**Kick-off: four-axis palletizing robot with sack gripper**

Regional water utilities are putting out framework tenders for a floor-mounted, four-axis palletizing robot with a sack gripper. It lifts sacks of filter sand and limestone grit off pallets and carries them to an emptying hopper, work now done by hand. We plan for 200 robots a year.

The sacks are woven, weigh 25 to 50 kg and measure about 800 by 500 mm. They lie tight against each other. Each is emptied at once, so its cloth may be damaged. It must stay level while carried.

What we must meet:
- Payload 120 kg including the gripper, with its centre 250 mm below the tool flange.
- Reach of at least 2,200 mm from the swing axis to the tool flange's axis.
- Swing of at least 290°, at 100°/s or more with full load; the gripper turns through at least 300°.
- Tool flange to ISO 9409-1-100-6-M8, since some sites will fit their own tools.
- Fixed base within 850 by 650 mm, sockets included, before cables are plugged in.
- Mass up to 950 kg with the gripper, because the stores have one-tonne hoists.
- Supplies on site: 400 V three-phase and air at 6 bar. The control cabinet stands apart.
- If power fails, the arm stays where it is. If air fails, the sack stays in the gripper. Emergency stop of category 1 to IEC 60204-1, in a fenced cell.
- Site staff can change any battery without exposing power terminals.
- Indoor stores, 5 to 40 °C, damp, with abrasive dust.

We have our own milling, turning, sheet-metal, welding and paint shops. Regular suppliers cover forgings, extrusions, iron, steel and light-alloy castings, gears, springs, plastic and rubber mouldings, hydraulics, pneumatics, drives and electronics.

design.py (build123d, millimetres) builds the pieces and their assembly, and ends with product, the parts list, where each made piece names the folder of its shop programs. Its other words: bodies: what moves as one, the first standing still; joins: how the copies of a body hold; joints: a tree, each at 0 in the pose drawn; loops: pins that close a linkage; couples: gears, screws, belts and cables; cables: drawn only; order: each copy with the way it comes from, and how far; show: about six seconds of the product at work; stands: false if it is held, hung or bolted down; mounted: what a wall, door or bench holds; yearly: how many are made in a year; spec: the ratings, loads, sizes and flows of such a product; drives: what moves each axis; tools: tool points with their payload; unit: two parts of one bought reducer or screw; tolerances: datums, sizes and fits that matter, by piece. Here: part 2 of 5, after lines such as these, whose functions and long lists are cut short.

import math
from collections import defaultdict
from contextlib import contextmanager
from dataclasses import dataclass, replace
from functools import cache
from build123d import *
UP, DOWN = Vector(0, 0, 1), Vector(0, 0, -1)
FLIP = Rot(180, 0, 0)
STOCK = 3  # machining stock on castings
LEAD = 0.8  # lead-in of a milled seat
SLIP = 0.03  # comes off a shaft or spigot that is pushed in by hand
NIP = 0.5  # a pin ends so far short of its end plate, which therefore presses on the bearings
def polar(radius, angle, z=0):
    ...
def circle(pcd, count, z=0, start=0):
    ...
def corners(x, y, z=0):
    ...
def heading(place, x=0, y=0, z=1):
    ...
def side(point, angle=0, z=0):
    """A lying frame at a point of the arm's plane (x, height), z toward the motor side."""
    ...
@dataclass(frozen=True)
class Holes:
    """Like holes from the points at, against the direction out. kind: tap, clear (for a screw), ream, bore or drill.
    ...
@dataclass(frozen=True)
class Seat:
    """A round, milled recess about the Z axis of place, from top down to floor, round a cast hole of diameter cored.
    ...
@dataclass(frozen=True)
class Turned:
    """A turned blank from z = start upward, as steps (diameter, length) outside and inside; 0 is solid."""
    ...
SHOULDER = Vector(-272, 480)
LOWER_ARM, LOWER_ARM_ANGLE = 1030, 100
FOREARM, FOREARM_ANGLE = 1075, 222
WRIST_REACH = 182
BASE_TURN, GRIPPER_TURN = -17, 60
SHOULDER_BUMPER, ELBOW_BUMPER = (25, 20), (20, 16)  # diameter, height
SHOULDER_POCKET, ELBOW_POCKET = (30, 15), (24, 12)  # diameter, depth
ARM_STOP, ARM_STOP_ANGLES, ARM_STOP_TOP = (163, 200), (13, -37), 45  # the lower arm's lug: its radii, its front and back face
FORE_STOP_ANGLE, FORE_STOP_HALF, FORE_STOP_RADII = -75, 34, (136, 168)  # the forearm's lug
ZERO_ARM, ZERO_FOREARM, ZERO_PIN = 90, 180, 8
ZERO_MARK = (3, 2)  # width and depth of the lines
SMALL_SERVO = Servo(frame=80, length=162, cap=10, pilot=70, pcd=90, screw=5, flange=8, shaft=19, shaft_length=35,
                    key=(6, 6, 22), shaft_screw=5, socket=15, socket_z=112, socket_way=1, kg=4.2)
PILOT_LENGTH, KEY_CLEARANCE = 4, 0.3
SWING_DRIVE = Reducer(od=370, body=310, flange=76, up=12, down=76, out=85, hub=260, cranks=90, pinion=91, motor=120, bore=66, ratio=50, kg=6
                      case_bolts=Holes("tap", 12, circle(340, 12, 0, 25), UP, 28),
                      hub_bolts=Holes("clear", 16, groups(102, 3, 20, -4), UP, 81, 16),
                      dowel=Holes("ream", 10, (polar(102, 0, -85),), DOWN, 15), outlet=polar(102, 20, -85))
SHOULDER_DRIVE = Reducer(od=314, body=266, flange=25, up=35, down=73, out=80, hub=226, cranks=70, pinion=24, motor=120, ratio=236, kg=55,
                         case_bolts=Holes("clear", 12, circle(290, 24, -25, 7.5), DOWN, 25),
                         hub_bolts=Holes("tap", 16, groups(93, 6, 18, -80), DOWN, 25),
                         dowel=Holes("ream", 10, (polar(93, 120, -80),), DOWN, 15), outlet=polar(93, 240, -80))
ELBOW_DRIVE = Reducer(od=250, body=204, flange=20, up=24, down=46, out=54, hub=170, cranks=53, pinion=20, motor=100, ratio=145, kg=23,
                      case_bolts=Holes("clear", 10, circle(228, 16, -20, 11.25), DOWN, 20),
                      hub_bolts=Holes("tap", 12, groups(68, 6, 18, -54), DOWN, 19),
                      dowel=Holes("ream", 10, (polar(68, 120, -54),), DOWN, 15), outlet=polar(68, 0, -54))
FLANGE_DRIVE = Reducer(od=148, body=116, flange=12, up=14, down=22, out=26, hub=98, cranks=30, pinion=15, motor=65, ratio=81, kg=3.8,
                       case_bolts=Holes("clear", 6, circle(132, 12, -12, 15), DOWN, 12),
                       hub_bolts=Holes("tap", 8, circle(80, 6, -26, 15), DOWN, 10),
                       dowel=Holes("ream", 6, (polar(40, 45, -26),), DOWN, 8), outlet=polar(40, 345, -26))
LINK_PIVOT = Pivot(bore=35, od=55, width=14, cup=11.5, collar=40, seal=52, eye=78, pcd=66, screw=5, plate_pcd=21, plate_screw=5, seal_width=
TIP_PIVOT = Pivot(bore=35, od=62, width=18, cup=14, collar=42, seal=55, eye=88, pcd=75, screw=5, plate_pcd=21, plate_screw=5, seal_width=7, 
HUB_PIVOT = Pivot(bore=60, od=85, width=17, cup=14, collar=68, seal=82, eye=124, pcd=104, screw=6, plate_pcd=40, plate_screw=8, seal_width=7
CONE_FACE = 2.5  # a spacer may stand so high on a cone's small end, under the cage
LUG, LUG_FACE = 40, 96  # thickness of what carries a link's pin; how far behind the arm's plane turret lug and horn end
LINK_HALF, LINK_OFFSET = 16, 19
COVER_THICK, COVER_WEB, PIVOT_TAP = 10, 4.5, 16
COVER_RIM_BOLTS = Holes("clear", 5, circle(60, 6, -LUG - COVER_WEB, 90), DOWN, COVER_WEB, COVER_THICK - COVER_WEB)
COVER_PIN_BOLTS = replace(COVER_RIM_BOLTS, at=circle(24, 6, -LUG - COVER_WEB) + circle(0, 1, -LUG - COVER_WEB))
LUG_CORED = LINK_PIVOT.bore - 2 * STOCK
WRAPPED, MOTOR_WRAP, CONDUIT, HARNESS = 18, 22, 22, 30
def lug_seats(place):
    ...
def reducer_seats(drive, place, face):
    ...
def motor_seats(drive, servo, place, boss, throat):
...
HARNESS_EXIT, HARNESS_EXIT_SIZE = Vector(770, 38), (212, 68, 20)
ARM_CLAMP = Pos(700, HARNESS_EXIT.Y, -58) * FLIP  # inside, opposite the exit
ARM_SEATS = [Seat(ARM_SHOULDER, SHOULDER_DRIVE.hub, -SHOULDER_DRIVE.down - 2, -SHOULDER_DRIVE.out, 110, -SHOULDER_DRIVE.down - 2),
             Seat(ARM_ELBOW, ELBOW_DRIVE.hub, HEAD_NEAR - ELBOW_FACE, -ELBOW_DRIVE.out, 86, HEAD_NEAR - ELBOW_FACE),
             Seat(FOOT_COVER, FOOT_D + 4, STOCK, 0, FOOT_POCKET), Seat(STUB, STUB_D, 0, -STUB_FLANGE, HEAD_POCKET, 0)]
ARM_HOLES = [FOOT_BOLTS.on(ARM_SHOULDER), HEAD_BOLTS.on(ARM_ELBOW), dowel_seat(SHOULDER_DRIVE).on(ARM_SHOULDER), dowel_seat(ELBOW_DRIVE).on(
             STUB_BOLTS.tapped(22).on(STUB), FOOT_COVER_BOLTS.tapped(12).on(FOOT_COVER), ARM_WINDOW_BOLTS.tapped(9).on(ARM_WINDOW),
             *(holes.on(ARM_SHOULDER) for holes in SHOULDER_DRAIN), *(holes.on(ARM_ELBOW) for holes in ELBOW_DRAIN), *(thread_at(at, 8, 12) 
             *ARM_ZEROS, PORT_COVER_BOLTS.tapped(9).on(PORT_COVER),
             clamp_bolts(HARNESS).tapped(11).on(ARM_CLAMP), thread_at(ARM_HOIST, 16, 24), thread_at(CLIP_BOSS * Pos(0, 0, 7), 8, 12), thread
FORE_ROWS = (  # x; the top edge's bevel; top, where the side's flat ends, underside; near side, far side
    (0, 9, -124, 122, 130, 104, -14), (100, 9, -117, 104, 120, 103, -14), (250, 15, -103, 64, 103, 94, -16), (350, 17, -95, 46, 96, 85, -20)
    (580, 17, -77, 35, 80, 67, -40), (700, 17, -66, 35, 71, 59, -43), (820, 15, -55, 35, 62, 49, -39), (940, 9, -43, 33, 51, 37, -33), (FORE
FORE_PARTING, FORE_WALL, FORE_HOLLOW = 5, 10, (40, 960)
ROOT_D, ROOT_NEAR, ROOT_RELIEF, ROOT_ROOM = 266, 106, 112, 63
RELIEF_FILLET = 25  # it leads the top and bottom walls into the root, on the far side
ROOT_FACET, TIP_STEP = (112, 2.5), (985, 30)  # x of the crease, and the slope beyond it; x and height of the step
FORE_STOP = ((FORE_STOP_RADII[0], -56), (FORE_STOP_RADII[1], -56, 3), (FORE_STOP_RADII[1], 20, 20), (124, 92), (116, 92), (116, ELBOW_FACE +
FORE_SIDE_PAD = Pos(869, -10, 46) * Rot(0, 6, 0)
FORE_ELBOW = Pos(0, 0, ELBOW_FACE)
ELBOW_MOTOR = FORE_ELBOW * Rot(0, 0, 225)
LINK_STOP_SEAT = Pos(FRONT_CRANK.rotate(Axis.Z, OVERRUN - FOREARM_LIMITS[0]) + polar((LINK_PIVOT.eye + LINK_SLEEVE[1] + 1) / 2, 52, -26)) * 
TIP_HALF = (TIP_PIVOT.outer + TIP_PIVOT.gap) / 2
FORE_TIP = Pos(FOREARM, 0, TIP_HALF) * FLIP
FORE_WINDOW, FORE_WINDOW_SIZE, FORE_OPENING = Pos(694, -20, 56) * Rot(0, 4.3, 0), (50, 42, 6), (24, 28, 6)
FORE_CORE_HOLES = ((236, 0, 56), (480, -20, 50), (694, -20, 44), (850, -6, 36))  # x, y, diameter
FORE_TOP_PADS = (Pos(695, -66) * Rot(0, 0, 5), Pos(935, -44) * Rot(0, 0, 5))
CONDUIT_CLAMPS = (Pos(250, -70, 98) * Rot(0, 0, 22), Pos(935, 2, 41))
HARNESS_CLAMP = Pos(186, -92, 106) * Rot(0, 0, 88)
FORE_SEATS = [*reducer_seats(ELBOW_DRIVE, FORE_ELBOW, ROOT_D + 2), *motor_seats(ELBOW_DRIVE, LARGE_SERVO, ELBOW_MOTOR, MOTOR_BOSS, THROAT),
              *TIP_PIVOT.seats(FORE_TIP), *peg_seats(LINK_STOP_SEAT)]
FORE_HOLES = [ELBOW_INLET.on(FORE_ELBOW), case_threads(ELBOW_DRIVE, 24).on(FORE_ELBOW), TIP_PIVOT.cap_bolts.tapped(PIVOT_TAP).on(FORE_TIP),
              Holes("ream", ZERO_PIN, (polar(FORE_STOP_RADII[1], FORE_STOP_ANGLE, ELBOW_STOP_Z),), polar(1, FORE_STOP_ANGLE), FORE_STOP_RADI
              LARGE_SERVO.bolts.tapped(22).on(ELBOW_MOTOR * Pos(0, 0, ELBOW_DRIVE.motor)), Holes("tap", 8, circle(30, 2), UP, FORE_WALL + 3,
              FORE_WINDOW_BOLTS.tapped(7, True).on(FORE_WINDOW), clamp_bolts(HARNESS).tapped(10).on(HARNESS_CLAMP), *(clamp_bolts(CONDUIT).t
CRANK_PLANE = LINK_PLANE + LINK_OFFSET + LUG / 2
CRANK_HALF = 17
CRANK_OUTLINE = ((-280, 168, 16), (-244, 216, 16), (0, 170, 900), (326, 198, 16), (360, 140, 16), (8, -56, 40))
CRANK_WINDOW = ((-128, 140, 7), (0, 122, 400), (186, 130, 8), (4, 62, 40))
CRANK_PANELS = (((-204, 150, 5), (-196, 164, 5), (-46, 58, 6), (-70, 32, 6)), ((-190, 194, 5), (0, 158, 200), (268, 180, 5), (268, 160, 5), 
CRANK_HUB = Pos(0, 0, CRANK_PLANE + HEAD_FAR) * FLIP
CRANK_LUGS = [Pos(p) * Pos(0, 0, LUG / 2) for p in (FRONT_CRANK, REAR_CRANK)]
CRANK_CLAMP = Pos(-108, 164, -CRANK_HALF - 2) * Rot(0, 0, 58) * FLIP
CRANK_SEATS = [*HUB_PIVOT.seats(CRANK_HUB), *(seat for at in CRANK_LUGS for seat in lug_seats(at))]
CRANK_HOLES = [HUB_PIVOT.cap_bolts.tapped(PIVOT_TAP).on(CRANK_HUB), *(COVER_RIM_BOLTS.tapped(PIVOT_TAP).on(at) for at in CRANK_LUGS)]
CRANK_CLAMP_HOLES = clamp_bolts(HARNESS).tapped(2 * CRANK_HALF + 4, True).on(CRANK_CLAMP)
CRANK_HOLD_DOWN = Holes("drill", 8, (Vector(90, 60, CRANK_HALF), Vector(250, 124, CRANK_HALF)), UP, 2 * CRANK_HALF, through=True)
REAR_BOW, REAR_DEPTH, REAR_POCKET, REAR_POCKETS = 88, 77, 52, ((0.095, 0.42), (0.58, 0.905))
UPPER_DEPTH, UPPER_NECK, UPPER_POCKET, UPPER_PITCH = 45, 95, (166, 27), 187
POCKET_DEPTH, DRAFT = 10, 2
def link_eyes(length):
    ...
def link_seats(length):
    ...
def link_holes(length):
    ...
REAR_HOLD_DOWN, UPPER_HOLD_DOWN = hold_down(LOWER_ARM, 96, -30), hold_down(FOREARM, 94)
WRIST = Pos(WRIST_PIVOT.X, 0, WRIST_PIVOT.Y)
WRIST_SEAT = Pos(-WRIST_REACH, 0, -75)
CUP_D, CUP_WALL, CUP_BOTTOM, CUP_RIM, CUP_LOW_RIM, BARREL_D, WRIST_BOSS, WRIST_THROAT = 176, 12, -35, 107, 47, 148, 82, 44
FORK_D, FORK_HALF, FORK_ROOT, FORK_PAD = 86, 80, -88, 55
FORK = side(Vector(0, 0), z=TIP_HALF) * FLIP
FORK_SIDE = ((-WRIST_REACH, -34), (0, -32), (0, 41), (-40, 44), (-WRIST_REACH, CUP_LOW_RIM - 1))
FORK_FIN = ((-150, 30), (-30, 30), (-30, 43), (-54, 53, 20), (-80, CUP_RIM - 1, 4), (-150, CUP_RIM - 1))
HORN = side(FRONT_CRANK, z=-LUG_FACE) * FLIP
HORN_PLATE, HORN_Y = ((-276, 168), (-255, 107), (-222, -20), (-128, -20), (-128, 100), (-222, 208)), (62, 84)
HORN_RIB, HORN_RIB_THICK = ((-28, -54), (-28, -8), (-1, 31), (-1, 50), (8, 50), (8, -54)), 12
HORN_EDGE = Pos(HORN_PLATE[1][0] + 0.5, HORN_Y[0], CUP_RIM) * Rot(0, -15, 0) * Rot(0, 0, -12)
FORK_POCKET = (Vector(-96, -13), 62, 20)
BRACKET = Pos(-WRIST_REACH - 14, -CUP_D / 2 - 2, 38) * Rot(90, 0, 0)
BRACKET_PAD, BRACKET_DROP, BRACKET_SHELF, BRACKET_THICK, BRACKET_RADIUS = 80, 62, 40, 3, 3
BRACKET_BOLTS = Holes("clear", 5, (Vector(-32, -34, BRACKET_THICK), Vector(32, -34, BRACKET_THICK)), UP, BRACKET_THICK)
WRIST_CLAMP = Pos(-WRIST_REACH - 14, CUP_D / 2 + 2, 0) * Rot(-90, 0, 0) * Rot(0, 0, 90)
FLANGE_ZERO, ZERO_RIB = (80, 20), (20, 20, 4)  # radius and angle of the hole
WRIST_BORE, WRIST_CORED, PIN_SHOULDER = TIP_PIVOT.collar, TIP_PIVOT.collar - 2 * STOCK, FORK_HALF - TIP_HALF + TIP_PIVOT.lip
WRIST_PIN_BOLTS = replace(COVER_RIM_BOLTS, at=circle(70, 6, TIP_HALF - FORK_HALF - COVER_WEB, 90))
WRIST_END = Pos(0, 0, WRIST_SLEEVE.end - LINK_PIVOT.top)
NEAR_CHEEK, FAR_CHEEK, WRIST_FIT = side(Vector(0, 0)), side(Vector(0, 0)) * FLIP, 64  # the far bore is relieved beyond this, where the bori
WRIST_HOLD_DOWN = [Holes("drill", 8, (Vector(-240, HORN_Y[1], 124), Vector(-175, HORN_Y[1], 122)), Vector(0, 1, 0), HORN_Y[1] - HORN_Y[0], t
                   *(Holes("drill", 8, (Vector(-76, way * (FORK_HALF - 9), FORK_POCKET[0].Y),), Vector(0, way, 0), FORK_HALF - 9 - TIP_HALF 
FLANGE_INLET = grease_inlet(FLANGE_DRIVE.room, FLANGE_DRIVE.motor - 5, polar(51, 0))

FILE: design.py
WRIST_SEATS = [*reducer_seats(FLANGE_DRIVE, WRIST_SEAT, BARREL_D + 4), *motor_seats(FLANGE_DRIVE, SMALL_SERVO, WRIST_SEAT, WRIST_BOSS, WRIST_THROAT), *lug_seats(HORN),
               *(Seat(face, FORK_D + 4, FORK_HALF + STOCK, FORK_HALF, WRIST_CORED) for face in (NEAR_CHEEK, FAR_CHEEK)),
               Seat(NEAR_CHEEK, WRIST_BORE, FORK_HALF, -WRIST_FIT - 1, WRIST_CORED, FORK_HALF, roughed=TIP_HALF - STOCK - 1),
               Seat(FAR_CHEEK, WRIST_BORE + 1, FORK_HALF, WRIST_FIT, WRIST_CORED), Seat(FAR_CHEEK, WRIST_BORE - 0.5, WRIST_FIT, TIP_HALF - STOCK - 1, WRIST_CORED)]
WRIST_HOLES = [case_threads(FLANGE_DRIVE, 16).on(WRIST_SEAT), SMALL_SERVO.bolts.tapped(14).on(WRIST_SEAT * Pos(0, 0, FLANGE_DRIVE.motor)),
               COVER_RIM_BOLTS.tapped(PIVOT_TAP).on(HORN), WRIST_PIN_BOLTS.tapped(PIVOT_TAP).on(FORK), FLANGE_INLET.on(WRIST_SEAT), BRACKET_BOLTS.tapped(13).on(BRACKET),
               clamp_bolts(WRAPPED).tapped(10).on(WRIST_CLAMP), Holes("ream", ZERO_PIN, (polar(*FLANGE_ZERO),), DOWN, 26).on(WRIST_SEAT)]

# ------------------------------------------------------------------ tool flange (ISO 9409-1-100-6-M8) and gripper, from the flange's face
FLANGE_WEB = 22
FLANGE_ON_DRIVE = Pos(0, 0, FLANGE_WEB + FLANGE_DRIVE.out)
GRIP = WRIST * WRIST_SEAT * FLANGE_ON_DRIVE.inverse() * Rot(0, 0, GRIPPER_TURN)
TOOL_FLANGE = Turned(0, ((132, FLANGE_WEB + 3),), ((63, 6), (0, FLANGE_WEB - 6), (FLANGE_DRIVE.hub, 3)))
FLANGE_BOLTS = hub_screws(FLANGE_DRIVE, 11, FLANGE_WEB - 11).on(FLANGE_ON_DRIVE)
TOP_THICK, PILLAR_LENGTH, RISER, FRAME = 12, 50, (55, 55, 68), (620, 312, 8)
TOOL_BOLTS = Holes("clear", 8, circle(100, 6, -TOP_THICK, 30), DOWN, TOP_THICK)
TOOL_DOWEL = Holes("ream", 8, (Vector(50, 0, 0),), DOWN, 10)
FLANGE_HOLES = [FLANGE_BOLTS, TOOL_BOLTS.tapped(15), TOOL_DOWEL, dowel_seat(FLANGE_DRIVE).on(FLANGE_ON_DRIVE)]
FLANGE_DRAIN = [holes.on(FLANGE_ON_DRIVE) for holes in grease_drain(FLANGE_DRIVE, 10, TOOL_FLANGE.outer[0][0] / 2)]
ZERO_DOWEL = Holes("ream", 8, (Vector(TOOL_FLANGE.outer[0][0] / 2, 0, 14),), Vector(1, 0, 0), 12).on(Rot(0, 0, FLANGE_ZERO[1] - math.degrees(math.asin(ZERO_PIN / FLANGE_ZERO[0]))))
TOP_OUTLINE = ((-215, 36, 10), (-215, -36, 10), (0, -70, 60), (312, -44, 8), (312, 10, 8), (0, 70, 60))
RISER_Z = -TOP_THICK - PILLAR_LENGTH - RISER[2]
FRAME_Z = RISER_Z - FRAME[2]
RISER_BOLTS = Holes("clear", 8, corners(17, 17, FRAME_Z), DOWN, -TOP_THICK - FRAME_Z)
# The riser and its four pillars are one piece, which the screws press with 70 MPa. Four sleeves at each end carry the flange's peak torque, 7 kN each.
PILLAR_D, FLUTE_RADIUS = 20, 8.5
RISER_SLEEVE, RISER_WASHER = (8.4, 12, 10), (8.4, 24, 2)  # bore, outside, length
SEAT_POSITION = 0.03  # the sleeves slide in at both ends; their seats are bored so close to true position that this play takes up the worst pair
RISER_SEATS = [Holes("bore", RISER_SLEEVE[1], tuple(Vector(p.X, p.Y, z) for p in RISER_BOLTS.at), out, 7) for z, out in ((RISER_Z, DOWN), (-TOP_THICK, UP))]
FRAME_SEATS, TOP_SEATS = (replace(seats, out=-seats.out, depth=RISER_SLEEVE[2] - seats.depth + 0.2) for seats in RISER_SEATS)
BRACE, BRACE_THICK = Pos(RISER[0] / 2, 0, RISER_Z) * Rot(0, 90, 0) * Rot(0, 0, 90), 8
BRACE_OUTLINE = ((-80, 0), (126, 0), (126, 58, 6), (96, 88, 6), (44, 88, 6), (28, 73), (-42, 73, 4), (-80, 26, 4))
BRACE_BOLTS = Holes("clear", 6, (Vector(0, 18, BRACE_THICK), Vector(0, 52, BRACE_THICK)), UP, BRACE_THICK)
BRACE_FOOT_BOLTS = Holes("clear", 4, tuple(Vector(x, -FRAME[2], BRACE_THICK / 2) for x in (-66, 110)), Vector(0, -1, 0), FRAME[2])
VALVE, VALVE_AT, REGULATOR_AT = (50, 50, 34), Vector(122, 42), Vector(64, 62)
VALVE_BOLTS = Holes("clear", 6, (Vector(-14, -12, BRACE_THICK), Vector(-14, 12, BRACE_THICK)), UP, BRACE_THICK)
REGULATOR_BOLTS = Holes("clear", 6, (Vector(0, -8, BRACE_THICK), Vector(0, 8, BRACE_THICK)), UP, BRACE_THICK)
BRACE_CLAMP = Pos(90, 70, BRACE_THICK) * Rot(0, 0, -90)
BRACE_HOLES = [BRACE_BOLTS, clamp_bolts(WRAPPED).tapped(BRACE_THICK, True).on(BRACE_CLAMP), VALVE_BOLTS.on(Pos(VALVE_AT)), REGULATOR_BOLTS.on(Pos(REGULATOR_AT)), BRACE_FOOT_BOLTS.tapped(12)]
STAY_X, STAY, STAY_Y, STAY_PIN_Z, STAY_LENGTH, HANGER_THICK = 286, 25, -50, -44, 110, 10
HANGER_Y = STAY_Y + STAY / 2
HANGER = Pos(STAY_X, HANGER_Y + HANGER_THICK, STAY_PIN_Z) * Rot(90, 0, 0)
HANGER_BOLTS = Holes("clear", 6, tuple(Vector(x, -STAY_PIN_Z, HANGER_THICK / 2) for x in (-10, 10)), Vector(0, 1, 0), TOP_THICK)
STAY_PIN = Holes("clear", 8, (Vector(STAY_X, STAY_Y - STAY / 2, STAY_PIN_Z),), Vector(0, -1, 0), STAY)
STAY_FOOT = Holes("clear", 8, (Vector(STAY_X, STAY_Y, FRAME_Z),), DOWN, FRAME[2])
JAW_Y, JAW_DROP, JAW_BAR, JAW_PIN = 126, 106, 20, 12
CORNER, CORNER_HOLE, CORNER_HOLE_DROP = (60, 130, 12), 30, 46
JAW_SCREW = (10, 16, 16, 18, 9)  # ISO 7379: thread, its length, the shoulder's length, the head's diameter and height
JAW_BUSH = (JAW_PIN, 16, 24, 2)  # bore, outside, flange, flange's thickness
JAW_LENGTH = FRAME[0] - 2 * (CORNER[2] + JAW_BUSH[3]) - 0.8
JAWS = [Rot(0, 0, turn) * Pos(0, -JAW_Y, FRAME_Z - JAW_DROP) for turn in (0, 180)]
CORNER_PLACES = [jaw * Rot(0, 0, turn) * Pos(FRAME[0] / 2 - CORNER[2], 0, 0) * Rot(0, 90, 0) * Rot(0, 0, 90) for jaw in JAWS for turn in (0, 180)]
CORNER_BOLTS = Holes("clear", 6, tuple(Vector(x, JAW_DROP + FRAME[2], CORNER[2] / 2) for x in (-22, 22)), Vector(0, 1, 0), FRAME[2])
CORNER_HOLES = [CORNER_BOLTS.tapped(16), Holes("ream", JAW_BUSH[1], (Vector(0, 0, CORNER[2]),), UP, CORNER[2], through=True)]
TINE_D, TINE_COUNT, TINE_PITCH, TINE_TOP, TINE_THREAD = 10, 9, 66, 19, 17.5
# Below its straight shank a tine is cranked outward to a knee. From there it is an arc about the jaw's axis, which follows its point through one hole
TINE_ARC, TINE_KNEE, TINE_RISE = 92, 25, 30  # the arc's radius, and its angles before and past its lowest point
TINE_RADIUS, TINE_TIP, TINE_POINT, TINE_LAND = 15, 20, 25, 1.2  # the two tight bends; the straight tip, the angle ground on it, and its edge below the rod's top
KNEE = polar(TINE_ARC - TINE_RADIUS, -90 - TINE_KNEE)  # y, z of its centre
TINE_SHANK, TINE_CRANK = TINE_TOP - KNEE.Y - 2 * TINE_RADIUS, -KNEE.X - TINE_RADIUS
TINE_END = polar(TINE_ARC - TINE_D / 2 + TINE_LAND, TINE_RISE - 90) + polar(TINE_TIP, TINE_RISE)  # y, z of the edge
# The plain shank bears in a reamed hole, and the thread lies beyond it. Only the point is hard, so a tine that meets a pallet bends under the bar.
TINE_GUIDE = 13
TINE_HOLES = Holes("tap", TINE_D, tuple(Vector((k - TINE_COUNT // 2) * TINE_PITCH, 0, JAW_BAR / 2) for k in range(TINE_COUNT)), UP, JAW_BAR - TINE_GUIDE, through=True)
TINE_GUIDES = Holes("ream", TINE_D, tuple(p + DOWN * JAW_BAR for p in TINE_HOLES.at), DOWN, TINE_GUIDE)
JAW_ENDS = [Holes("tap", JAW_SCREW[0], (Vector(k * JAW_LENGTH / 2, 0, 0),), Vector(k, 0, 0), JAW_SCREW[1] + 2) for k in (1, -1)]
JAW_HOLES = [TINE_GUIDES, TINE_HOLES, *JAW_ENDS]
LEVER_X, LEVER_THICK, LEVER_LENGTH, LEVER_ANGLE, CLEVIS_PIN, CLEVIS_WIDTH = -99, 10, 60, 136, 10, 26
LEVER_PIN = polar(LEVER_LENGTH, LEVER_ANGLE)
LEVER = Pos(LEVER_X - LEVER_THICK / 2, 0, 0) * Rot(0, 90, 0) * Rot(0, 0, 90)
LEVER_OUTLINE = ((-22, -22, 8), (22, -22, 8), (22, 22, 8), (-4, 22, 10), *((p.X, p.Y, 10) for p in (LEVER_PIN + polar(17, LEVER_ANGLE + way) for way in (-45, 45))))
LEVER_HOLES = [Holes("ream", CLEVIS_PIN, (LEVER_PIN + UP * LEVER_THICK,), UP, LEVER_THICK, through=True),
               Holes("tap", 6, (Vector(0, -22, LEVER_THICK / 2),), Vector(0, -1, 0), 22 - JAW_BAR / 2, through=True)]
# The stroke turns a jaw through 84 degrees, with 52 N m at both ends and 57 where the points enter
CYLINDER_PIN, JAW_STROKE = Vector(254, 64), 80
CYLINDER_SPAN, CYLINDER_SLOPE = (CYLINDER_PIN - LEVER_PIN).length, (CYLINDER_PIN - LEVER_PIN).get_angle(Vector(1, 0))
CYLINDER = LEVER * Pos(CYLINDER_PIN + UP * LEVER_THICK / 2) * Rot(0, 0, CYLINDER_SLOPE) * Rot(0, -90, 0)
CYLINDER_CAP, CYLINDER_FROM, CYLINDER_TO, CYLINDER_BORE, CYLINDER_WALL, CYLINDER_ROD, ROD_CLEVIS = (62, 24), 22, 170, 50, 2.5, 16, 34
REED, REED_Z = (6, 22), (60, 132)  # section and length of a reed switch; where the two sit on the barrel
LUG_RISE = JAW_DROP - CYLINDER_PIN.Y
CYLINDER_LUG_BOLTS = Holes("clear", 6, tuple(Vector(x, LUG_RISE + FRAME[2], LEVER_THICK / 2) for x in (-11, 11)), Vector(0, 1, 0), FRAME[2])
CYLINDER_LUG_HOLES = [CYLINDER_LUG_BOLTS.tapped(16), Holes("ream", CLEVIS_PIN, (UP * LEVER_THICK,), UP, LEVER_THICK, through=True)]
PRESS_X, PRESS_Z, PRESS_PLATE, PRESS_NOTCH = 165, -253, (440, 156, 4), (16, 20)  # the hooks' points pass through the notches
PRESS_STROKE, PRESS_BORE, PRESS_PISTON, PRESS_ROD = 60, 25, 12, 12  # up while a sack is carried; down, it holds the cloth 5 below the open points
PRESS_BODY, PRESS_BARREL, SHORT_PRESS_BODY, PRESS_COVER = (52, 66), (30, 46), (40, 92), 10  # width, height
PRESS_SLOT, PRESS_SLOT_Y = (4, 3), 8  # width and depth of the slots for switches
PRESS_SWITCHES = [Pos(-SHORT_PRESS_BODY[0] / 2, y, PRESS_COVER + PRESS_PISTON / 2 + z) for y, z in ((PRESS_SLOT_Y, 0), (-PRESS_SLOT_Y, PRESS_STROKE))]  # plate up, plate down
PRESS_CYLINDER, SHORT_PRESS_CYLINDER = Pos(-PRESS_X, 0, RISER_Z), Pos(PRESS_X, 0, FRAME_Z) * FLIP  # the second hangs under the frame
PRESS_CYLINDER_BOLTS, SHORT_PRESS_BOLTS = (Holes("clear", 5, corners(pitch / 2, pitch / 2, -FRAME[2]), DOWN, FRAME[2]) for pitch in (38, 28))
PRESS_BOLTS = Holes("clear", 6, tuple(Vector(k * PRESS_X, 0, PRESS_Z - PRESS_PLATE[2]) for k in (-1, 1)), DOWN, PRESS_PLATE[2])
ROD_THREAD = Holes("tap", 6, (UP * (PRESS_Z - RISER_Z),), DOWN, 16)
SHORT_ROD_THREAD = Holes("tap", 6, (UP * (FRAME_Z - PRESS_Z),), UP, 16)
GROMMET, FRAME_GROMMETS = (28, 36, 46), (Vector(-30, 92), Vector(110, 88))  # bore, groove, outside; for the hoses, and for the reed switches' leads
SENSOR_BOX, SENSOR_BOX_SIZE, SENSOR_PITCH = Pos(119, 44, RISER_Z), (138, 30, 18), 14  # behind the brace
SENSOR_BOX_BOLTS = Holes("clear", 4, circle(SENSOR_BOX_SIZE[0] - 10, 2, SENSOR_BOX_SIZE[2]), UP, SENSOR_BOX_SIZE[2])
SENSOR_PORTS = [Vector((k - 3.5) * SENSOR_PITCH, 0, SENSOR_BOX_SIZE[2] + 12) for k in range(8)]
FRAME_HOLES = [replace(RISER_BOLTS, depth=FRAME[2]), BRACE_FOOT_BOLTS.on(BRACE),
               PRESS_CYLINDER_BOLTS.on(PRESS_CYLINDER), SHORT_PRESS_BOLTS.on(SHORT_PRESS_CYLINDER), SENSOR_BOX_BOLTS.tapped(FRAME[2], True).on(SENSOR_BOX),
               *(CORNER_BOLTS.on(at) for at in CORNER_PLACES), *(CYLINDER_LUG_BOLTS.on(jaw * LEVER * Pos(CYLINDER_PIN)) for jaw in JAWS)]
TOP_HOLES = [RISER_BOLTS.tapped(TOP_THICK, True), replace(TOOL_DOWEL, out=UP, depth=6.5), TOOL_BOLTS, HANGER_BOLTS.on(HANGER),
             Holes("drill", ZERO_PIN + 4, (polar(*FLANGE_ZERO),), UP, TOP_THICK, through=True)]  # the last lets the mastering pin through


# ================================================================== features
def outline(points, on=Plane.XY):
    """A polygon of (x, y) or (x, y, corner radius)."""
    points = list(points)
    if sum(a[0] * b[1] - a[1] * b[0] for a, b in zip(points, points[1:] + points[:1])) < 0:
        points.reverse()
    p, bends, edges = [Vector(c[0], c[1]) for c in points], [], []
    for a, b, c, (_, _, *radius) in zip(p[-1:] + p, p, p[1:] + p[:1], points):
        u, v = (a - b).normalized(), (c - b).normalized()
        half, r = math.radians(u.get_angle(v)) / 2, sum(radius)
        bends.append((b + u * r / math.tan(half), b + (u + v).normalized() * r * (1 / math.sin(half) - 1), b + v * r / math.tan(half)) if r else (b,))
    for bend, following in zip(bends, bends[1:] + bends[:1]):
        edges += [Edge.make_three_point_arc(*bend)] if len(bend) == 3 else []
        edges.append(Edge.make_line(bend[-1], following[0]))
    return on * Face(Wire(edges))


def oblong(width, height, radius, z=0):
    return outline([(p.X, p.Y, radius) for p in corners(width / 2, height / 2)], Plane.XY.offset(z))


def disc(d, z0, z1, mode=Mode.ADD):
    with Locations((0, 0, (z0 + z1) / 2)):
        Cylinder(d / 2, abs(z1 - z0), mode=mode)


def bore(d, z0, z1):
    disc(d, z0, z1, Mode.SUBTRACT)


def block(x, y, z, mode=Mode.ADD):
    """A box between the pairs of limits x, y and z."""
    with Locations((sum(x) / 2, sum(y) / 2, sum(z) / 2)):
        Box(abs(x[1] - x[0]), abs(y[1] - y[0]), abs(z[1] - z[0]), mode=mode)


def spin(points, place=Location(), mode=Mode.ADD):
    """Revolves a profile of (radius, z) or (radius, z, corner radius) about the Z axis of place."""
    revolve(place * outline(points, Plane.XZ), Axis(place.position, heading(place)), mode=mode)


def slab(points, y0, y1, mode=Mode.ADD):
    """An upright plate of outline (x, z), from y0 to y1."""
    extrude(outline(points, Plane.XZ.offset(-y0)), y1 - y0, dir=(0, 1, 0), mode=mode)


def pad(size, z0, z1, place=Location(), flare=0, mode=Mode.ADD):
    """A rounded oblong (width, height, radius) at z1 that flares by so much a side toward z0."""
    width, height, radius = size
    loft([place * oblong(width + 2 * flare, height + 2 * flare, radius + flare, z0), place * oblong(width, height, radius, z1)], ruled=True, mode=mode)


def blend(casting, radius):
    """Fillets the seam of the feature that was added last."""
    fillet(casting.edges(Select.NEW), radius)


def turn(blank):
    spin(blank.line() + blank.line(inside=True)[::-1])


def drill(*patterns):
    for holes in patterns:
        with Locations(*holes.places()):
            bore(holes.d, -holes.depth - holes.through, 0.5 * holes.through)
            if holes.sink:
                bore(holes.counterbore, 0, holes.sink)


def machine(*seats):
    for s in seats:
        r = s.d / 2
        if s.square:
            pad((s.d, s.d, 5), s.floor, s.top, s.place, mode=Mode.SUBTRACT)
            continue
        mouth = [(r, s.top)] if s.mouth is None else [(r, s.mouth - LEAD), (r + LEAD, s.mouth), (r + LEAD, s.top + 0.1)]
        spin([(0, s.floor), (r, s.floor), *mouth, (0, mouth[-1][1])], s.place, Mode.SUBTRACT)


def boss(d, z0, z1, place, parting):
    """A round cast boss, drafted both ways from the parting."""
    lean = math.tan(math.radians(1))
    r = d / 2 + lean * max(z1 - parting, parting - z0)
    spin([(0, z0), (r - lean * (parting - z0), z0), (r, parting), (r - lean * (z1 - parting), z1), (0, z1)], place)


def zero_mark(length, place):
    """A line along X in the face z = 0 of place."""
    with Locations(place):
        block((-length / 2, length / 2), (-ZERO_MARK[0] / 2, ZERO_MARK[0] / 2), (-ZERO_MARK[1], 2), Mode.SUBTRACT)


def eye(pivot, place, parting):
    boss(pivot.eye, pivot.gap - STOCK, pivot.end + STOCK, place, parting)


def cast_plate(face, half):
    """A plate about z = 0, drafted both ways, with its edges rounded."""
    with BuildPart() as plate:
        extrude(face, half, taper=DRAFT)
        fillet(plate.faces().sort_by(Axis.Z)[-1].edges(), 3)
        mirror(about=Plane.XY)
    return plate.part


def recess(faces, half, depth):
    """Drafted pockets in both sides of a plate."""
    with BuildPart() as pockets:
        for face in faces:
            extrude(Plane.XY.offset(half + 0.5) * FLIP * face.mirror(Plane.XZ), depth + 0.5, dir=DOWN, taper=12)
        if depth < half:
            fillet(pockets.edges().group_by(Axis.Z)[0], 2.5)
        mirror(about=Plane.XY)
    return pockets.part


def teeth(count, z):
    """Involute teeth of 20 degrees, with a tooth on +X."""
    pitch, edges = MODULE * count / 2, []
    base, root, tip = pitch * math.cos(math.radians(20)), pitch - 1.25 * MODULE, pitch + MODULE
    roll = lambda r: math.degrees(math.tan(a := math.acos(min(base / r, 1))) - a)
    half = lambda r: math.degrees((math.pi * MODULE / 2 - BACKLASH) / (2 * pitch)) + roll(pitch) - roll(r)
    for k in range(count):
        a, b = 360 * k / count, 360 * (k + 1) / count
        rise, fall = ([polar(r, a + way * half(r), z) for r in (root, pitch, tip)] for way in (-1, 1))
        edges += [Edge.make_three_point_arc(*rise), Edge.make_line(rise[2], fall[2]), Edge.make_three_point_arc(*fall[::-1]), Edge.make_line(fall[0], polar(root, b - half(root), z))]
    return Face(Wire(edges))


def key_top(servo):
    return servo.shaft / 2 + servo.key[1] * 0.4


def keyway(servo, z0, z1):
    block((0, key_top(servo) + KEY_CLEARANCE), (-servo.key[0] / 2, servo.key[0] / 2), (z0, z1), Mode.SUBTRACT)


# ================================================================== castings
def base_plan(z, inset=0):
    (z0, low), (z1, high) = BASE_PLAN.items()
    (a, b), (c, d) = ([p + (q - p) * (z - z0) / (z1 - z0) for p, q in zip(*pair)] for pair in zip(low, high))
    a, b, c, d = a - inset, b - 0.6 * inset, c - 0.25 * inset, d - inset
    return outline([(x, y, 14) for x, y in ((a, b), (c, d), (-c, d), (-a, b), (-a, -b), (-c, -d), (c, -d), (a, -b))], Plane.XY.offset(z))


def base_roof(drop):
    rim = FOOT[0] / 2 + 50
    spin([(0, -10), (rim, -10), (rim, BASE_TOP - drop - BASE_SLOPE * (rim - BASE_CROWN / 2)), (BASE_CROWN / 2, BASE_TOP - drop), (0, BASE_TOP - drop)], mode=Mode.INTERSECT)


@cache
def base_skin():
    with BuildPart() as skin:
        loft([base_plan(z) for z in BASE_PLAN], ruled=True)
        base_roof(0)
        pad((FOOT[0] - 2, FOOT[1] - 2, 30), -STOCK, FOOT[2], flare=1)
        blend(skin, 8)
        slab([(BOX_WIDTH / 2 + 3, -STOCK), (BOX_WIDTH / 2, BOX_HEIGHT, 8), (-BOX_WIDTH / 2, BOX_HEIGHT, 8), (-BOX_WIDTH / 2 - 3, -STOCK)], 120, BOX_FACE)
        disc(SWING_DRIVE.hub + 40, BASE_TOP - 1, BASE_TOP + STOCK + 1)
        zero_mark(30, BASE_ZERO * Rot(0, 0, SWING_MARK) * Pos(BASE_CROWN / 2, 0) * Rot(0, math.degrees(math.atan(BASE_SLOPE)), 0) * Pos(18, 0))
    return skin.part


@cache
def base_room():
    (pier, inner, outer), mouth = PIN_PIER, BASE_PIN.position.Z
    with BuildPart() as room:
        loft([base_plan(z, BASE_WALL) for z in (-STOCK - 1, BASE_TOP)], ruled=True)
        base_roof(BASE_ROOF)
        bore(BASE_BOSS, BASE_BOSS_Z, BASE_TOP)
        with PolarLocations(0, 2):
            block((BASE_BOSS / 2 - 20, FOOT[0] / 2), (-BASE_RIB / 2, BASE_RIB / 2), (BASE_RIB_Z, BASE_TOP), Mode.SUBTRACT)
        for d, place in BASE_CLAMPS:
            pad((22, d + 34, 5), BASE_CLAMP_Z - BASE_BOSS_Z - 1, 0, place, 2, Mode.SUBTRACT)
        disc(BASE_HOLE, 0, BASE_TOP + STOCK + 2)
        for place in BASE_WINDOWS:
            pad((*BASE_WINDOW[::-1], 8), -55, 28, place * Pos(0, 0, BASE_WINDOW_Z) * Rot(0, 90, 0))
        # the pier of the stop pin parts the room behind the connector plate into a power bay and a signal bay
        pad((*BOX_OPENING, 12), -BOX_DEPTH, 1, PANEL)
        block((-pier / 2, pier / 2), (inner, BOX_FACE + 2), (-STOCK - 2, mouth), Mode.SUBTRACT)
        block((-pier / 2, pier / 2), (inner, outer), (0, BASE_TOP), Mode.SUBTRACT)
        pad(EARTH_BOSS_SIZE, -24, 0, EARTH_BOSS, mode=Mode.SUBTRACT)
        spread = 2 * (BASE_TOP - mouth) * math.tan(math.radians(PIN_BEND))
        loft([BASE_PIN * oblong(PIN_WELL + 3 + more, PIN_WELL, 24, z) for more, z in ((0, 0), (spread, BASE_TOP - mouth))], ruled=True)
        with Locations(BASE_PIN):
            disc(PEG_CORED, -mouth - STOCK - 1, 1)
    return room.part

@cache
def make_base():
    with BuildPart() as base:
        add(base_skin())
        add(base_room(), mode=Mode.SUBTRACT)
        split(bisect_by=Plane.XY, keep=Keep.TOP)
        machine(*BASE_SEATS)
        drill(*BASE_HOLES, *BASE_JIG_HOLES, *SWING_DRAIN, PIN_SCREW)
    return base.part


def lobe_plan(z, front, inset=0):
    """The tray's lobe under the cheek."""
    back, near, far = LOBE_BACK - inset, LOBE_SIDE + inset, -CHEEK_FACE - 1 if not inset else -CHEEK_FACE - DISH_FLOOR + 2
    with BuildSketch() as plan:
        with BuildLine():
            knee = (front + inset + 14, -CHEEK_FACE - DISH_FLOOR - 14)
            Spline((front + inset, far), knee, ((front - 135) / 2 + inset / 2, near + 27), (-135, near), (back, near + 22))
            Polyline((back, near + 22), (back, far), (front + inset, far))
        make_face()
    return Plane.XY.offset(z) * plan.face()


def cheek_sweep():
    with BuildPart() as rim:
        extrude(outline(CHEEK_SWEEP, Plane.XY.offset(TRAY_FLOOR)), SHOULDER.Y - TRAY_FLOOR)
        spin([(DISH_D / 2 + 1, 0), (CHEEK_D / 2 - 1, 0), (CHEEK_D / 2 - 1, 2 * CHEEK_THICK), (DISH_D / 2 + 1, 2 * CHEEK_THICK)], CHEEK, Mode.INTERSECT)
    return rim.part


@cache
def turret_casting():
    r, under = TRAY_D / 2, SWING_Z + 1
    with BuildPart() as turret:
        spin([(0, under), (r, under, 5), (r, TRAY_RIM, 4), (0, TRAY_RIM)])
        extrude(outline([(-TRAY_D, TRAY_RIM), *TRAY_BACK_RIM, (TRAY_D, TRAY_RIM + 9), (-TRAY_D, TRAY_RIM + 9)], Plane.YZ), TRAY_D, both=True, mode=Mode.SUBTRACT)
        pad((22, 54, 10), 6, 0, TRAY_BADGE, mode=Mode.SUBTRACT)
        zero_mark(10, TRAY_BADGE * Pos(20, 0, 4))
        loft([lobe_plan(*row) for row in LOBE_ROWS])
        spin([(0, TRAY_FLOOR), (r - TRAY_WALL, TRAY_FLOOR, 6), (r - TRAY_WALL, TRAY_RIM + 1), (0, TRAY_RIM + 1)], mode=Mode.SUBTRACT)
        loft([lobe_plan(TRAY_FLOOR + 8, -255, TRAY_WALL), lobe_plan(TRAY_RIM + 1, -335, TRAY_WALL)], mode=Mode.SUBTRACT)
        # the rim is lowered where the arm's foot swings
        with Locations(CHEEK):
            bore(FOOT_D + 64, -260, -2)
        # dished cheek, with its web, its stops and the motor's boss
        slab(CHEEK_WEB, -CHEEK_FACE - DISH_FLOOR + 1, -CHEEK_FACE - 2)
        slab(CHEEK_HEEL, *HEEL_Y)
        spin([(0, -STOCK), (CHEEK_D / 2, -STOCK), (CHEEK_D / 2, CHEEK_THICK, 6), (0, CHEEK_THICK)], CHEEK)
        spin([(0, DISH_FLOOR), (DISH_D / 2 - 10, DISH_FLOOR, 8), (DISH_D / 2, CHEEK_THICK + 0.5), (0, CHEEK_THICK + 0.5)], CHEEK, Mode.SUBTRACT)
        slab(CHEEK_STOP, *CHEEK_STOP_Y)
        slab(STOP_POST, *STOP_POST_Y)
        with Locations(*SHOULDER_STOPS):
            bore(SHOULDER_POCKET[0], 0, SHOULDER_BUMPER[1])
        with Locations(CHEEK):
            bore(CHEEK_D + 10, CHEEK_STOP_Y[0], -STOCK)
        pad((MOTOR_BOSS, MOTOR_BOSS, 16), DISH_FLOOR - 1, SHOULDER_DRIVE.motor + STOCK, CHEEK, 6)
        blend(turret, 8)
        add(cheek_sweep())
        zero_mark(30, CHEEK * Rot(0, 0, ZERO_ARM + ARM_MARK) * Pos(CHEEK_D / 2, 0, 18) * Rot(0, 90, 0))
        # gear dome, the swing motor's boss with its web to the tray's wall, and the reducer's face
        spin([(0, TRAY_FLOOR - 1), *DOME, (0, DOME[-1][1])])
        pad((MOTOR_BOSS, MOTOR_BOSS, 16), TRAY_FLOOR - 1 - SWING_Z, SWING_DRIVE.motor + STOCK, SWING_MOTOR_SEAT)
        extrude(HEEL_CORNER * outline(HEEL_FILLET), DOME[-1][1] - TRAY_FLOOR + 1)
        pad((96, 8, 3), TRAY_FLOOR - 1, TRAY_RIM - 4, Pos(SWING_MOTOR) * Pos(0, -MOTOR_BOSS / 2))
        disc(SWING_DRIVE.od - 4, SWING_Z - STOCK, under + 1)
        # the stop peg's block, with a cored pocket where it joins the web; bosses of the hoist rings and the saddles
        extrude(outline(PEG_BLOCK, Plane.XY.offset(under)), PEG_BLOCK_TOP - under)
        pad(WEB_POCKET_SIZE, SWING_Z, PEG_BLOCK_TOP - 8, WEB_POCKET, 2, Mode.SUBTRACT)
        with Locations(PEG):
            disc(PEG_BOSS, STOCK, -2)
            bore(PEG_CORED, STOCK, -PEG_DEPTH - 2 - STOCK)
        with Locations(*HOIST_PLACES):
            disc(HOIST_BOSS, TRAY_FLOOR - 1 - HOIST_PLACES[0].position.Z, 0)
        pad((22, HARNESS + 26, 5), TRAY_FLOOR - 1 - TRAY_CLAMP.position.Z, 0, TRAY_CLAMP)
        pad(LEAD_POST_SIZE, DOME[1][1] - LEAD_POST.position.Z, 0, LEAD_POST)
        # ribbed post of the rear link
        slab(LUG_POST, LUG_FACE - 2 - LUG_POST_THICK, LUG_FACE - 2)
        for x in LUG_RIBS:
            extrude(outline([(LUG_FACE - 44, TRAY_RIM - 24), (LUG_FACE - 34, 625), (LUG_FACE - 18, 625), (LUG_FACE - 18, TRAY_RIM - 24)], Plane.YZ.offset(x - 6)), 12)
        with Locations(TURRET_LUG):
            disc(LINK_PIVOT.eye, -LUG - STOCK, STOCK)
            bore(LUG_CORED, -LUG - STOCK, STOCK)
        # cored rooms of both drives
        spin([(0, GEAR_ROOM[0][1]), *GEAR_ROOM, (0, GEAR_ROOM[-1][1])], mode=Mode.SUBTRACT)
        bore(TUBE_SEAL - 2 * STOCK, SWING_Z, TRAY_RIM)
        with Locations(SWING_MOTOR_SEAT):
            bore(THROAT, 50, SWING_DRIVE.motor + STOCK)
        with Locations(CHEEK):
            bore(SHOULDER_DRIVE.body - 2 * STOCK, -STOCK, SHOULDER_DRIVE.room)
            bore(THROAT, 0, SHOULDER_DRIVE.motor + STOCK)
    return turret.part


@cache
def make_turret():
    with BuildPart() as turret:
        add(turret_casting())
        machine(*TURRET_SEATS, *DISH_SEATS)
        drill(*TURRET_HOLES, *DISH_HOLES, *TURRET_JIG_HOLES, PEG_SCREW)
    return turret.part


def arm_section(row, wall=0):
    x, back, flat0, flat1, front, near, far, bevel = row
    back, front, near, far, flat0, flat1 = back + wall, front - wall, near - wall, far + wall, flat0 + wall / 2, flat1 - wall / 2
    bevel, r = bevel - wall / 2, 8 if wall else 12
    return outline([(y, z, r) for y, z in ((flat1, near), (flat0, near), (back, near - bevel), (back, far + bevel / 2), (back + bevel, far), (front - bevel, far), (front, far + bevel / 2), (front, near - bevel))], Plane.YZ.offset(x))


@cache
def lower_arm_casting():
    (r0, r1), (a0, a1) = ARM_STOP, ARM_STOP_ANGLES
    carrier = CHEEK_FACE - SHOULDER_DRIVE.out
    with BuildPart() as arm:
        loft([arm_section(row) for row in ARM_ROWS])
        spin([(0, 0), (FOOT_D / 2, 0, 4), (FOOT_D / 2, FOOT_FAR - STOCK), (0, FOOT_FAR - STOCK)])
        blend(arm, 8)
        spin([(0, HEAD_NEAR), (HEAD_D / 2, HEAD_NEAR, 5), (HEAD_D / 2, HEAD_FAR, 5), (0, HEAD_FAR)], Pos(LOWER_ARM, 0))
        blend(arm, 8)
        # stop lug over the cheek, with its pocket, the small lug beside it, and the mastering ear
        revolve(Rot(0, 0, a1) * outline([(r0, -125), (r1, -125), (r1, ARM_STOP_TOP, 4), (r0, ARM_STOP_TOP, 2)], Plane.XZ), Axis.Z, a0 - a1)
        zero_mark(r1 - r0 + 2, Rot(0, 0, ARM_MARK) * Pos((r0 + r1) / 2, 0, ARM_STOP_TOP))
        pad((18, 30, 3), ARM_STOP_TOP + 1, ARM_STOP_TOP - 16, Rot(0, 0, a1 + 8) * Pos((r0 + r1) / 2, 0), mode=Mode.SUBTRACT)
        pad((38, 44, 6), -110, -62, Rot(0, 0, 43) * Pos(FOOT_D / 2 + 10, 0), 3)
        pad(ZERO_EAR_SIZE, 0, ZERO_EAR_THICK, ZERO_EAR * Pos(-10, 0))
        # lugs of the foot and the head, pads, clip boss
        extrude(outline(FOOT_LUG, Plane.XY.offset(FOOT_LUG_Z[0])), FOOT_LUG_Z[1] - FOOT_LUG_Z[0])
        extrude(outline(HEAD_LUG, Plane((LOWER_ARM, 0, -70))), 40)
        for angle, way in HEAD_STOPS:
            extrude(Pos(LOWER_ARM, 0, HEAD_STOP_Z[0]) * Rot(0, 0, angle) * outline([(x, way * y, *r) for x, y, *r in HEAD_STOP]), HEAD_STOP_Z[1] - HEAD_STOP_Z[0], dir=UP)
        with Locations(*ELBOW_STOPS):
            bore(ELBOW_POCKET[0], 0, ELBOW_BUMPER[1])
        pad((40, 40, 10), -6, 0, ARM_HOIST, 2)
        pad((150, 44, 6), -8, 5, BACK_PAD, 2)
        pad((40, 26, 10), -8, 7, CLIP_BOSS, 3)
        blend(arm, 5)
        # hollow, open to the foot's pocket
        loft([arm_section((x, *rest), ARM_WALL) for x, *rest in (*ARM_ROWS[1:-1], (ARM_HOLLOW_TO, *ARM_ROWS[-1][1:]))], mode=Mode.SUBTRACT)
        with Locations((LOWER_ARM, 0)):
            disc(HEAD_RING, HEAD_FAR + 1, HEAD_NEAR - 1)
        pad((24, HARNESS + 28, 5), -12, 0, ARM_CLAMP, 2)
        block((40, ARM_ROWS[1][0] + 5), (-70, 70), (-183, -124), Mode.SUBTRACT)
        bore(FOOT_POCKET, FOOT_FAR - STOCK, carrier - FOOT_WALL - 2)
        bore(FOOT_SKIRT, carrier + 5, 0)
        bore(ARM_SEATS[0].cored, carrier - FOOT_WALL - 2, 0)
        with Locations((LOWER_ARM, 0)):
            bore(HEAD_POCKET, HEAD_FAR, ELBOW_FACE - ELBOW_DRIVE.out - HEAD_WALL - 2)
            bore(ARM_SEATS[1].cored, HEAD_FAR, 0)
        # windows, the oval recesses of the axis plates and the slot in the front
        pad(ARM_WINDOW_SIZE, 12, 0, ARM_WINDOW, mode=Mode.SUBTRACT)
        pad(ARM_OPENING, -180, -30, Pos(ARM_WINDOW.position.X, ARM_WINDOW.position.Y), mode=Mode.SUBTRACT)
        pad(HARNESS_EXIT_SIZE, -160, -90, Pos(HARNESS_EXIT), mode=Mode.SUBTRACT)
        pad(ARM_PORT_SIZE, -60, 0, Pos(ARM_PORT), mode=Mode.SUBTRACT)
        pad(PORT_COVER_SIZE, 12, 0, PORT_COVER, mode=Mode.SUBTRACT)
        for place in ARM_BADGES:
            pad((34, 78, 16), 8, 0, place, mode=Mode.SUBTRACT)
        zero_mark(36, Pos(LOWER_ARM, 0) * Pos(polar(158, ELBOW_MARK, ARM_ROWS[-1][5])))
        pad((60, 22, 10), 12, -22, Pos(98, 166, -166) * Rot(-90, 0, 0), mode=Mode.SUBTRACT)
    return arm.part


@cache
def make_lower_arm():
    with BuildPart() as arm:
        add(lower_arm_casting())
        machine(*ARM_SEATS)
        drill(*ARM_HOLES)
    return arm.part


def forearm_section(row, wall=0):
    x, bevel, top, flat, under, near, far = row
    bevel, top, flat, under, near, far = bevel - wall / 2, top + wall, flat - 0.6 * wall, under - 1.1 * wall, near - wall, far + wall
    lean, r = math.tan(math.radians(DRAFT)), 4 if wall else 7
    edge = top + lean * (near - bevel - FORE_PARTING)
    return outline([(flat, near, 4), (edge + bevel, near, 4), (edge, near - bevel, 4), (top, FORE_PARTING), (top + lean * (FORE_PARTING - far), far, r),
                    (under - lean * (FORE_PARTING - far), far, r), (under, FORE_PARTING)], Plane.YZ.offset(x))


def forearm_row(x):
    a, b = next((a, b) for a, b in zip(FORE_ROWS, FORE_ROWS[1:]) if a[0] <= x <= b[0])
    return tuple(p + (q - p) * (x - a[0]) / (b[0] - a[0]) for p, q in zip(a, b))


@cache
def forearm_skin():
    (crease, slope), (step, step_z) = ROOT_FACET, TIP_STEP
    with BuildPart() as skin:
        loft([forearm_section((x, *sides, near + 2 * STOCK * (x < crease), far)) for x, *sides, near, far in FORE_ROWS])
        slab([(-1, -40), (ROOT_RELIEF, -40), (ROOT_RELIEF, ELBOW_FACE + 1, RELIEF_FILLET), (-1, ELBOW_FACE + 1)], -ROOT_D, ROOT_D, Mode.SUBTRACT)
        with Locations(FORE_ELBOW):
            bore(ROOT_D + 6, -70, 1)
        spin([(0, ELBOW_FACE - STOCK), (ROOT_D / 2, ELBOW_FACE - STOCK), (ROOT_D / 2 - 2, ROOT_NEAR + 0.5, 5), (0, ROOT_NEAR + 0.5)])
        # the root's flat face runs into the arm through a facet
        end = Vector(crease, ROOT_NEAR) + polar(200, -slope)
        slab([(-ROOT_D, ROOT_NEAR), (crease, ROOT_NEAR), (end.X, end.Y), (end.X, ROOT_NEAR + 20), (-ROOT_D, ROOT_NEAR + 20)], -ROOT_D, ROOT_D, Mode.SUBTRACT)
        pad((MOTOR_BOSS, MOTOR_BOSS, 16), ROOT_NEAR - ELBOW_FACE - 2, ELBOW_DRIVE.motor + STOCK, ELBOW_MOTOR, 4)
        blend(skin, 3)
        extrude(Rot(0, 0, FORE_STOP_ANGLE) * outline(FORE_STOP, Plane.XZ), FORE_STOP_HALF, both=True)
        block((step, FOREARM + 1), (-ROOT_D, ROOT_D), (step_z, ROOT_NEAR), Mode.SUBTRACT)
        eye(TIP_PIVOT, FORE_TIP, TIP_HALF - FORE_PARTING)
        spin([(0, -12), (PEG_BOSS / 2 + 1, -12), (PEG_BOSS / 2, STOCK), (0, STOCK)], LINK_STOP_SEAT)
        zero_mark(30, Rot(0, 0, ELBOW_MARK + ZERO_ARM - ZERO_FOREARM) * Pos(ROOT_D / 2 - 0.5, 0, ELBOW_FACE + 18) * Rot(0, 90, 0))
        pad((56, 24, 5), -6, 0, FORE_SIDE_PAD, 1)
        for place, d in ((HARNESS_CLAMP, HARNESS), *((at, CONDUIT) for at in CONDUIT_CLAMPS)):
            pad((24, d + 26, 5), -18, 0, place, 1)
        for place in FORE_TOP_PADS:
            for z in (FORE_PARTING + 22, FORE_PARTING - 18):
                pad((34, 12, 3), FORE_PARTING, z, place, 1)
        pad(FORE_WINDOW_SIZE, 10, 0, FORE_WINDOW, 1.5, Mode.SUBTRACT)
    return skin.part


@cache
def forearm_room():
    start, end = FORE_HOLLOW
    with BuildPart() as room:
        loft([forearm_section(row, FORE_WALL) for row in (forearm_row(start), *FORE_ROWS[1:-2], forearm_row(end))])
        block((0, ROOT_RELIEF + FORE_WALL), (-ROOT_D, ROOT_D), (-40, ELBOW_FACE + FORE_WALL + 1), Mode.SUBTRACT)
        bore(ROOT_D + 6 + 2 * FORE_WALL, -40, ELBOW_FACE + FORE_WALL + 1)
        bore(ROOT_D - 14, 0, ROOT_NEAR)
        pad(FORE_OPENING, -25, 4, Pos(FORE_WINDOW.position))
        for x, y, d in FORE_CORE_HOLES:
            with Locations((x, y)):
                disc(d, forearm_row(x)[-1] - 6, FORE_PARTING)
        with Locations(FORE_ELBOW):
            disc(ELBOW_DRIVE.body - 2 * STOCK, -STOCK - 1, ROOT_ROOM)
            disc(THROAT, 0, ELBOW_DRIVE.motor + STOCK + 1)
        with Locations(FORE_TIP):
            disc(TIP_PIVOT.cored, -STOCK, TIP_PIVOT.end + STOCK + 1)
        # a post from wall to wall carries the linkage's stop
        with Locations(LINK_STOP_SEAT):
            bore(PEG_BOSS, 0, LINK_STOP_SEAT.position.Z - ROOT_NEAR)
            disc(PEG_CORED, STOCK + 1, -PEG_DEPTH - 30)
    return room.part


@cache
def make_forearm():
    with BuildPart() as arm:
        add(forearm_skin())
        add(forearm_room(), mode=Mode.SUBTRACT)
        machine(*FORE_SEATS)
        drill(*FORE_HOLES)
    return arm.part


@cache
def bell_crank_skin():
    with BuildPart() as skin:
        add(cast_plate(outline(CRANK_OUTLINE), CRANK_HALF))
        add(recess([outline(panel) for panel in CRANK_PANELS], CRANK_HALF, 8), mode=Mode.SUBTRACT)
        add(recess([outline(CRANK_WINDOW)], CRANK_HALF, CRANK_HALF), mode=Mode.SUBTRACT)
        eye(HUB_PIVOT, CRANK_HUB, CRANK_PLANE + HEAD_FAR)
        blend(skin, 5)
        for place in CRANK_LUGS:
            boss(LINK_PIVOT.eye, -LUG - STOCK, STOCK, place, -LUG / 2)
            blend(skin, 5)
        for way in (Location(), Pos(0, 0, -2 * CRANK_HALF - 4) * FLIP):
            pad((26, HARNESS + 28, 5), -14, 0, CRANK_CLAMP * way, 0.5)
    return skin.part


@cache
def make_bell_crank():
    with BuildPart() as crank:
        add(bell_crank_skin())
        machine(*CRANK_SEATS)
        drill(*CRANK_HOLES, CRANK_CLAMP_HOLES, CRANK_HOLD_DOWN)
    return crank.part


@cache
def rear_link_skin():
    bow = Edge.make_three_point_arc((0, 0), (LOWER_ARM / 2, -REAR_BOW), (LOWER_ARM, 0))
    with BuildSketch() as bar:
        SlotArc(bow.trim(0.004, 0.996), REAR_DEPTH)
    with BuildSketch() as pockets:
        for span in REAR_POCKETS:
            SlotArc(bow.trim(*span), REAR_POCKET)
    with BuildPart() as skin:
        add(cast_plate(bar.face(), LINK_HALF))
        add(recess(pockets.faces(), LINK_HALF, POCKET_DEPTH), mode=Mode.SUBTRACT)
        for place in link_eyes(LOWER_ARM):
            eye(LINK_PIVOT, place, LINK_OFFSET)
            blend(skin, 4)
    return skin.part


@cache
def make_rear_link():
    with BuildPart() as link:
        add(rear_link_skin())
        machine(*link_seats(LOWER_ARM))
        drill(*link_holes(LOWER_ARM), REAR_HOLD_DOWN)
    return link.part


@cache
def upper_link_skin():
    edge = [(8, LINK_PIVOT.eye / 2 - 2, 5), (UPPER_NECK, UPPER_DEPTH / 2, 200), (FOREARM - UPPER_NECK, UPPER_DEPTH / 2, 200), (FOREARM - 8, LINK_PIVOT.eye / 2 - 2, 5)]
    with BuildSketch() as pockets:
        with Locations((FOREARM / 2, 0)), GridLocations(UPPER_PITCH, 0, 5, 1):
            SlotOverall(*UPPER_POCKET)
    with BuildPart() as skin:
        add(cast_plate(outline([(x, -y, r) for x, y, r in edge] + edge[::-1]), LINK_HALF))
        add(recess(pockets.faces(), LINK_HALF, POCKET_DEPTH), mode=Mode.SUBTRACT)
        for place in link_eyes(FOREARM):
            eye(LINK_PIVOT, place, LINK_OFFSET)
            blend(skin, 5)
    return skin.part


@cache
def make_upper_link():
    with BuildPart() as link:
        add(upper_link_skin())
        machine(*link_seats(FOREARM))
        drill(*link_holes(FOREARM), UPPER_HOLD_DOWN)
    return link.part

@cache
def wrist_casting():
    axis, seat, r = Pos(-WRIST_REACH, 0), WRIST_SEAT.position.Z, CUP_D / 2
    floor = seat + FLANGE_DRIVE.motor - 3
    with BuildPart() as wrist:
        spin([(0, seat - STOCK), (BARREL_D / 2, seat - STOCK), (BARREL_D / 2, CUP_BOTTOM, 3), (r, CUP_BOTTOM, 5), (r, CUP_RIM), (0, CUP_RIM)], axis)
        extrude(outline([(-r - 1, CUP_LOW_RIM), (-50, CUP_LOW_RIM, 40), (40, CUP_RIM + 1), (-r - 1, CUP_RIM + 1)], Plane.YZ), -2 * WRIST_REACH, mode=Mode.SUBTRACT)
        # fork, the fin on its far cheek, and the horn
        slab(FORK_SIDE, -FORK_HALF + 3, FORK_HALF - 3)
        slab(FORK_FIN, 52, FORK_HALF - 4)
        slab(HORN_PLATE, *HORN_Y)
        with Locations(NEAR_CHEEK):
            disc(FORK_D, -FORK_HALF - STOCK, FORK_HALF + STOCK)
            blend(wrist, 5)
        pad((140, 2 * (TIP_HALF + STOCK), 8), -60, CUP_RIM + 1, Pos(FORK_ROOT + 70, 0), mode=Mode.SUBTRACT)
        with Locations(NEAR_CHEEK, FAR_CHEEK):
            disc(FORK_PAD, TIP_HALF - STOCK, TIP_HALF + STOCK + 1)
            bore(WRIST_CORED, 0, FORK_HALF + STOCK)
        with Locations(HORN):
            disc(LINK_PIVOT.eye, -LUG - STOCK, STOCK)
            blend(wrist, 5)
            bore(LUG_CORED, -LUG - STOCK, STOCK)
        extrude(HORN_EDGE * outline(HORN_RIB, Plane.YZ), HORN_RIB_THICK)
        middle, length, height = FORK_POCKET
        for way in (1, -1):
            pad((length, height, 8), way * (FORK_HALF + 2), way * (FORK_HALF - 9), side(middle), 2, Mode.SUBTRACT)
        pad((BRACKET_PAD, 30, 5), -34, 0, BRACKET * Pos(0, BRACKET_BOLTS.at[0].Y))
        blend(wrist, 5)
        pad((24, WRAPPED + 28, 5), -16, 0, WRIST_CLAMP)
        pad(ZERO_RIB, CUP_BOTTOM + 6, seat + 1, axis * Rot(0, 0, FLANGE_ZERO[1]) * Pos(FLANGE_ZERO[0] - 1, 0))
        # open cup of the motor, grease room
        spin([(0, floor), (r - CUP_WALL, floor, 6), (r - CUP_WALL, CUP_RIM + 2), (0, CUP_RIM + 2)], axis, Mode.SUBTRACT)
        pad((WRIST_BOSS, WRIST_BOSS, 8), FLANGE_DRIVE.motor - 4, FLANGE_DRIVE.motor + STOCK, WRIST_SEAT)
        with Locations(WRIST_SEAT):
            bore(FLANGE_DRIVE.body - 2 * STOCK, -STOCK, FLANGE_DRIVE.room)
            bore(WRIST_THROAT, 0, FLANGE_DRIVE.motor + STOCK)
    return wrist.part


@cache
def make_wrist():
    with BuildPart() as wrist:
        add(wrist_casting())
        machine(*WRIST_SEATS)
        block((-FORK_PAD / 2 - 1, FORK_PAD / 2 + 1), (-TIP_HALF, TIP_HALF), (-FORK_D / 2, FORK_D / 2), Mode.SUBTRACT)
        drill(*WRIST_HOLES, *WRIST_HOLD_DOWN)
    return wrist.part


# ================================================================== turned pieces
def cap_blank(p, stock=0):
    """Its spigot is turned long and ground to suit, so that it nips the cups by 0.03 as the flange seats."""
    spigot = stock + p.inset + p.spigot
    bores = ((p.cage, stock + p.relief), (p.seal, spigot + p.cap - stock - p.relief)) if p.cage else ((p.seal, spigot + p.cap),)
    return Turned(p.end - spigot, ((p.od - SLIP, spigot), (p.eye, p.cap)), bores, 0.3 + stock)


def plate_blank(p):
    return Turned(p.top, ((p.collar, p.outer - p.top),))


def spacer_blank(p):
    return Turned(p.lip + p.width, ((p.od - 0.1, p.spacer),), ((p.od - 6, p.spacer),))


def cone_spacer_blank(p, stock=0):
    """Within ISO 492, the gap between the cones is up to 0.7 longer than the cups' spacer. This one is turned 0.9 longer,
    and ground to the gap measured on its own pair of bearings, less 0.03 for their preload. It is drawn as fitted."""
    length = p.spacer + 2 * stock
    return Turned(p.lip + p.width - stock, ((p.bore + 2 * CONE_FACE, length),), ((p.bore + 0.1, length),), 0.3 + stock)


LINK_PIN = Turned(-LUG, ((LINK_PIVOT.bore - SLIP, LUG), (LINK_PIVOT.collar, LINK_PIVOT.lip), (LINK_PIVOT.bore, LINK_PIVOT.top - NIP - LINK_PIVOT.lip)))
LINK_PIN_HOLES = [COVER_PIN_BOLTS.tapped(14), LINK_PIVOT.pin_threads]
PIN_COVER = Turned(-LUG - COVER_THICK, ((LINK_PIVOT.eye, COVER_THICK),))
WRIST_PIN_HOLES = [WRIST_PIN_BOLTS, LINK_PIVOT.pin_threads.on(WRIST_END)]
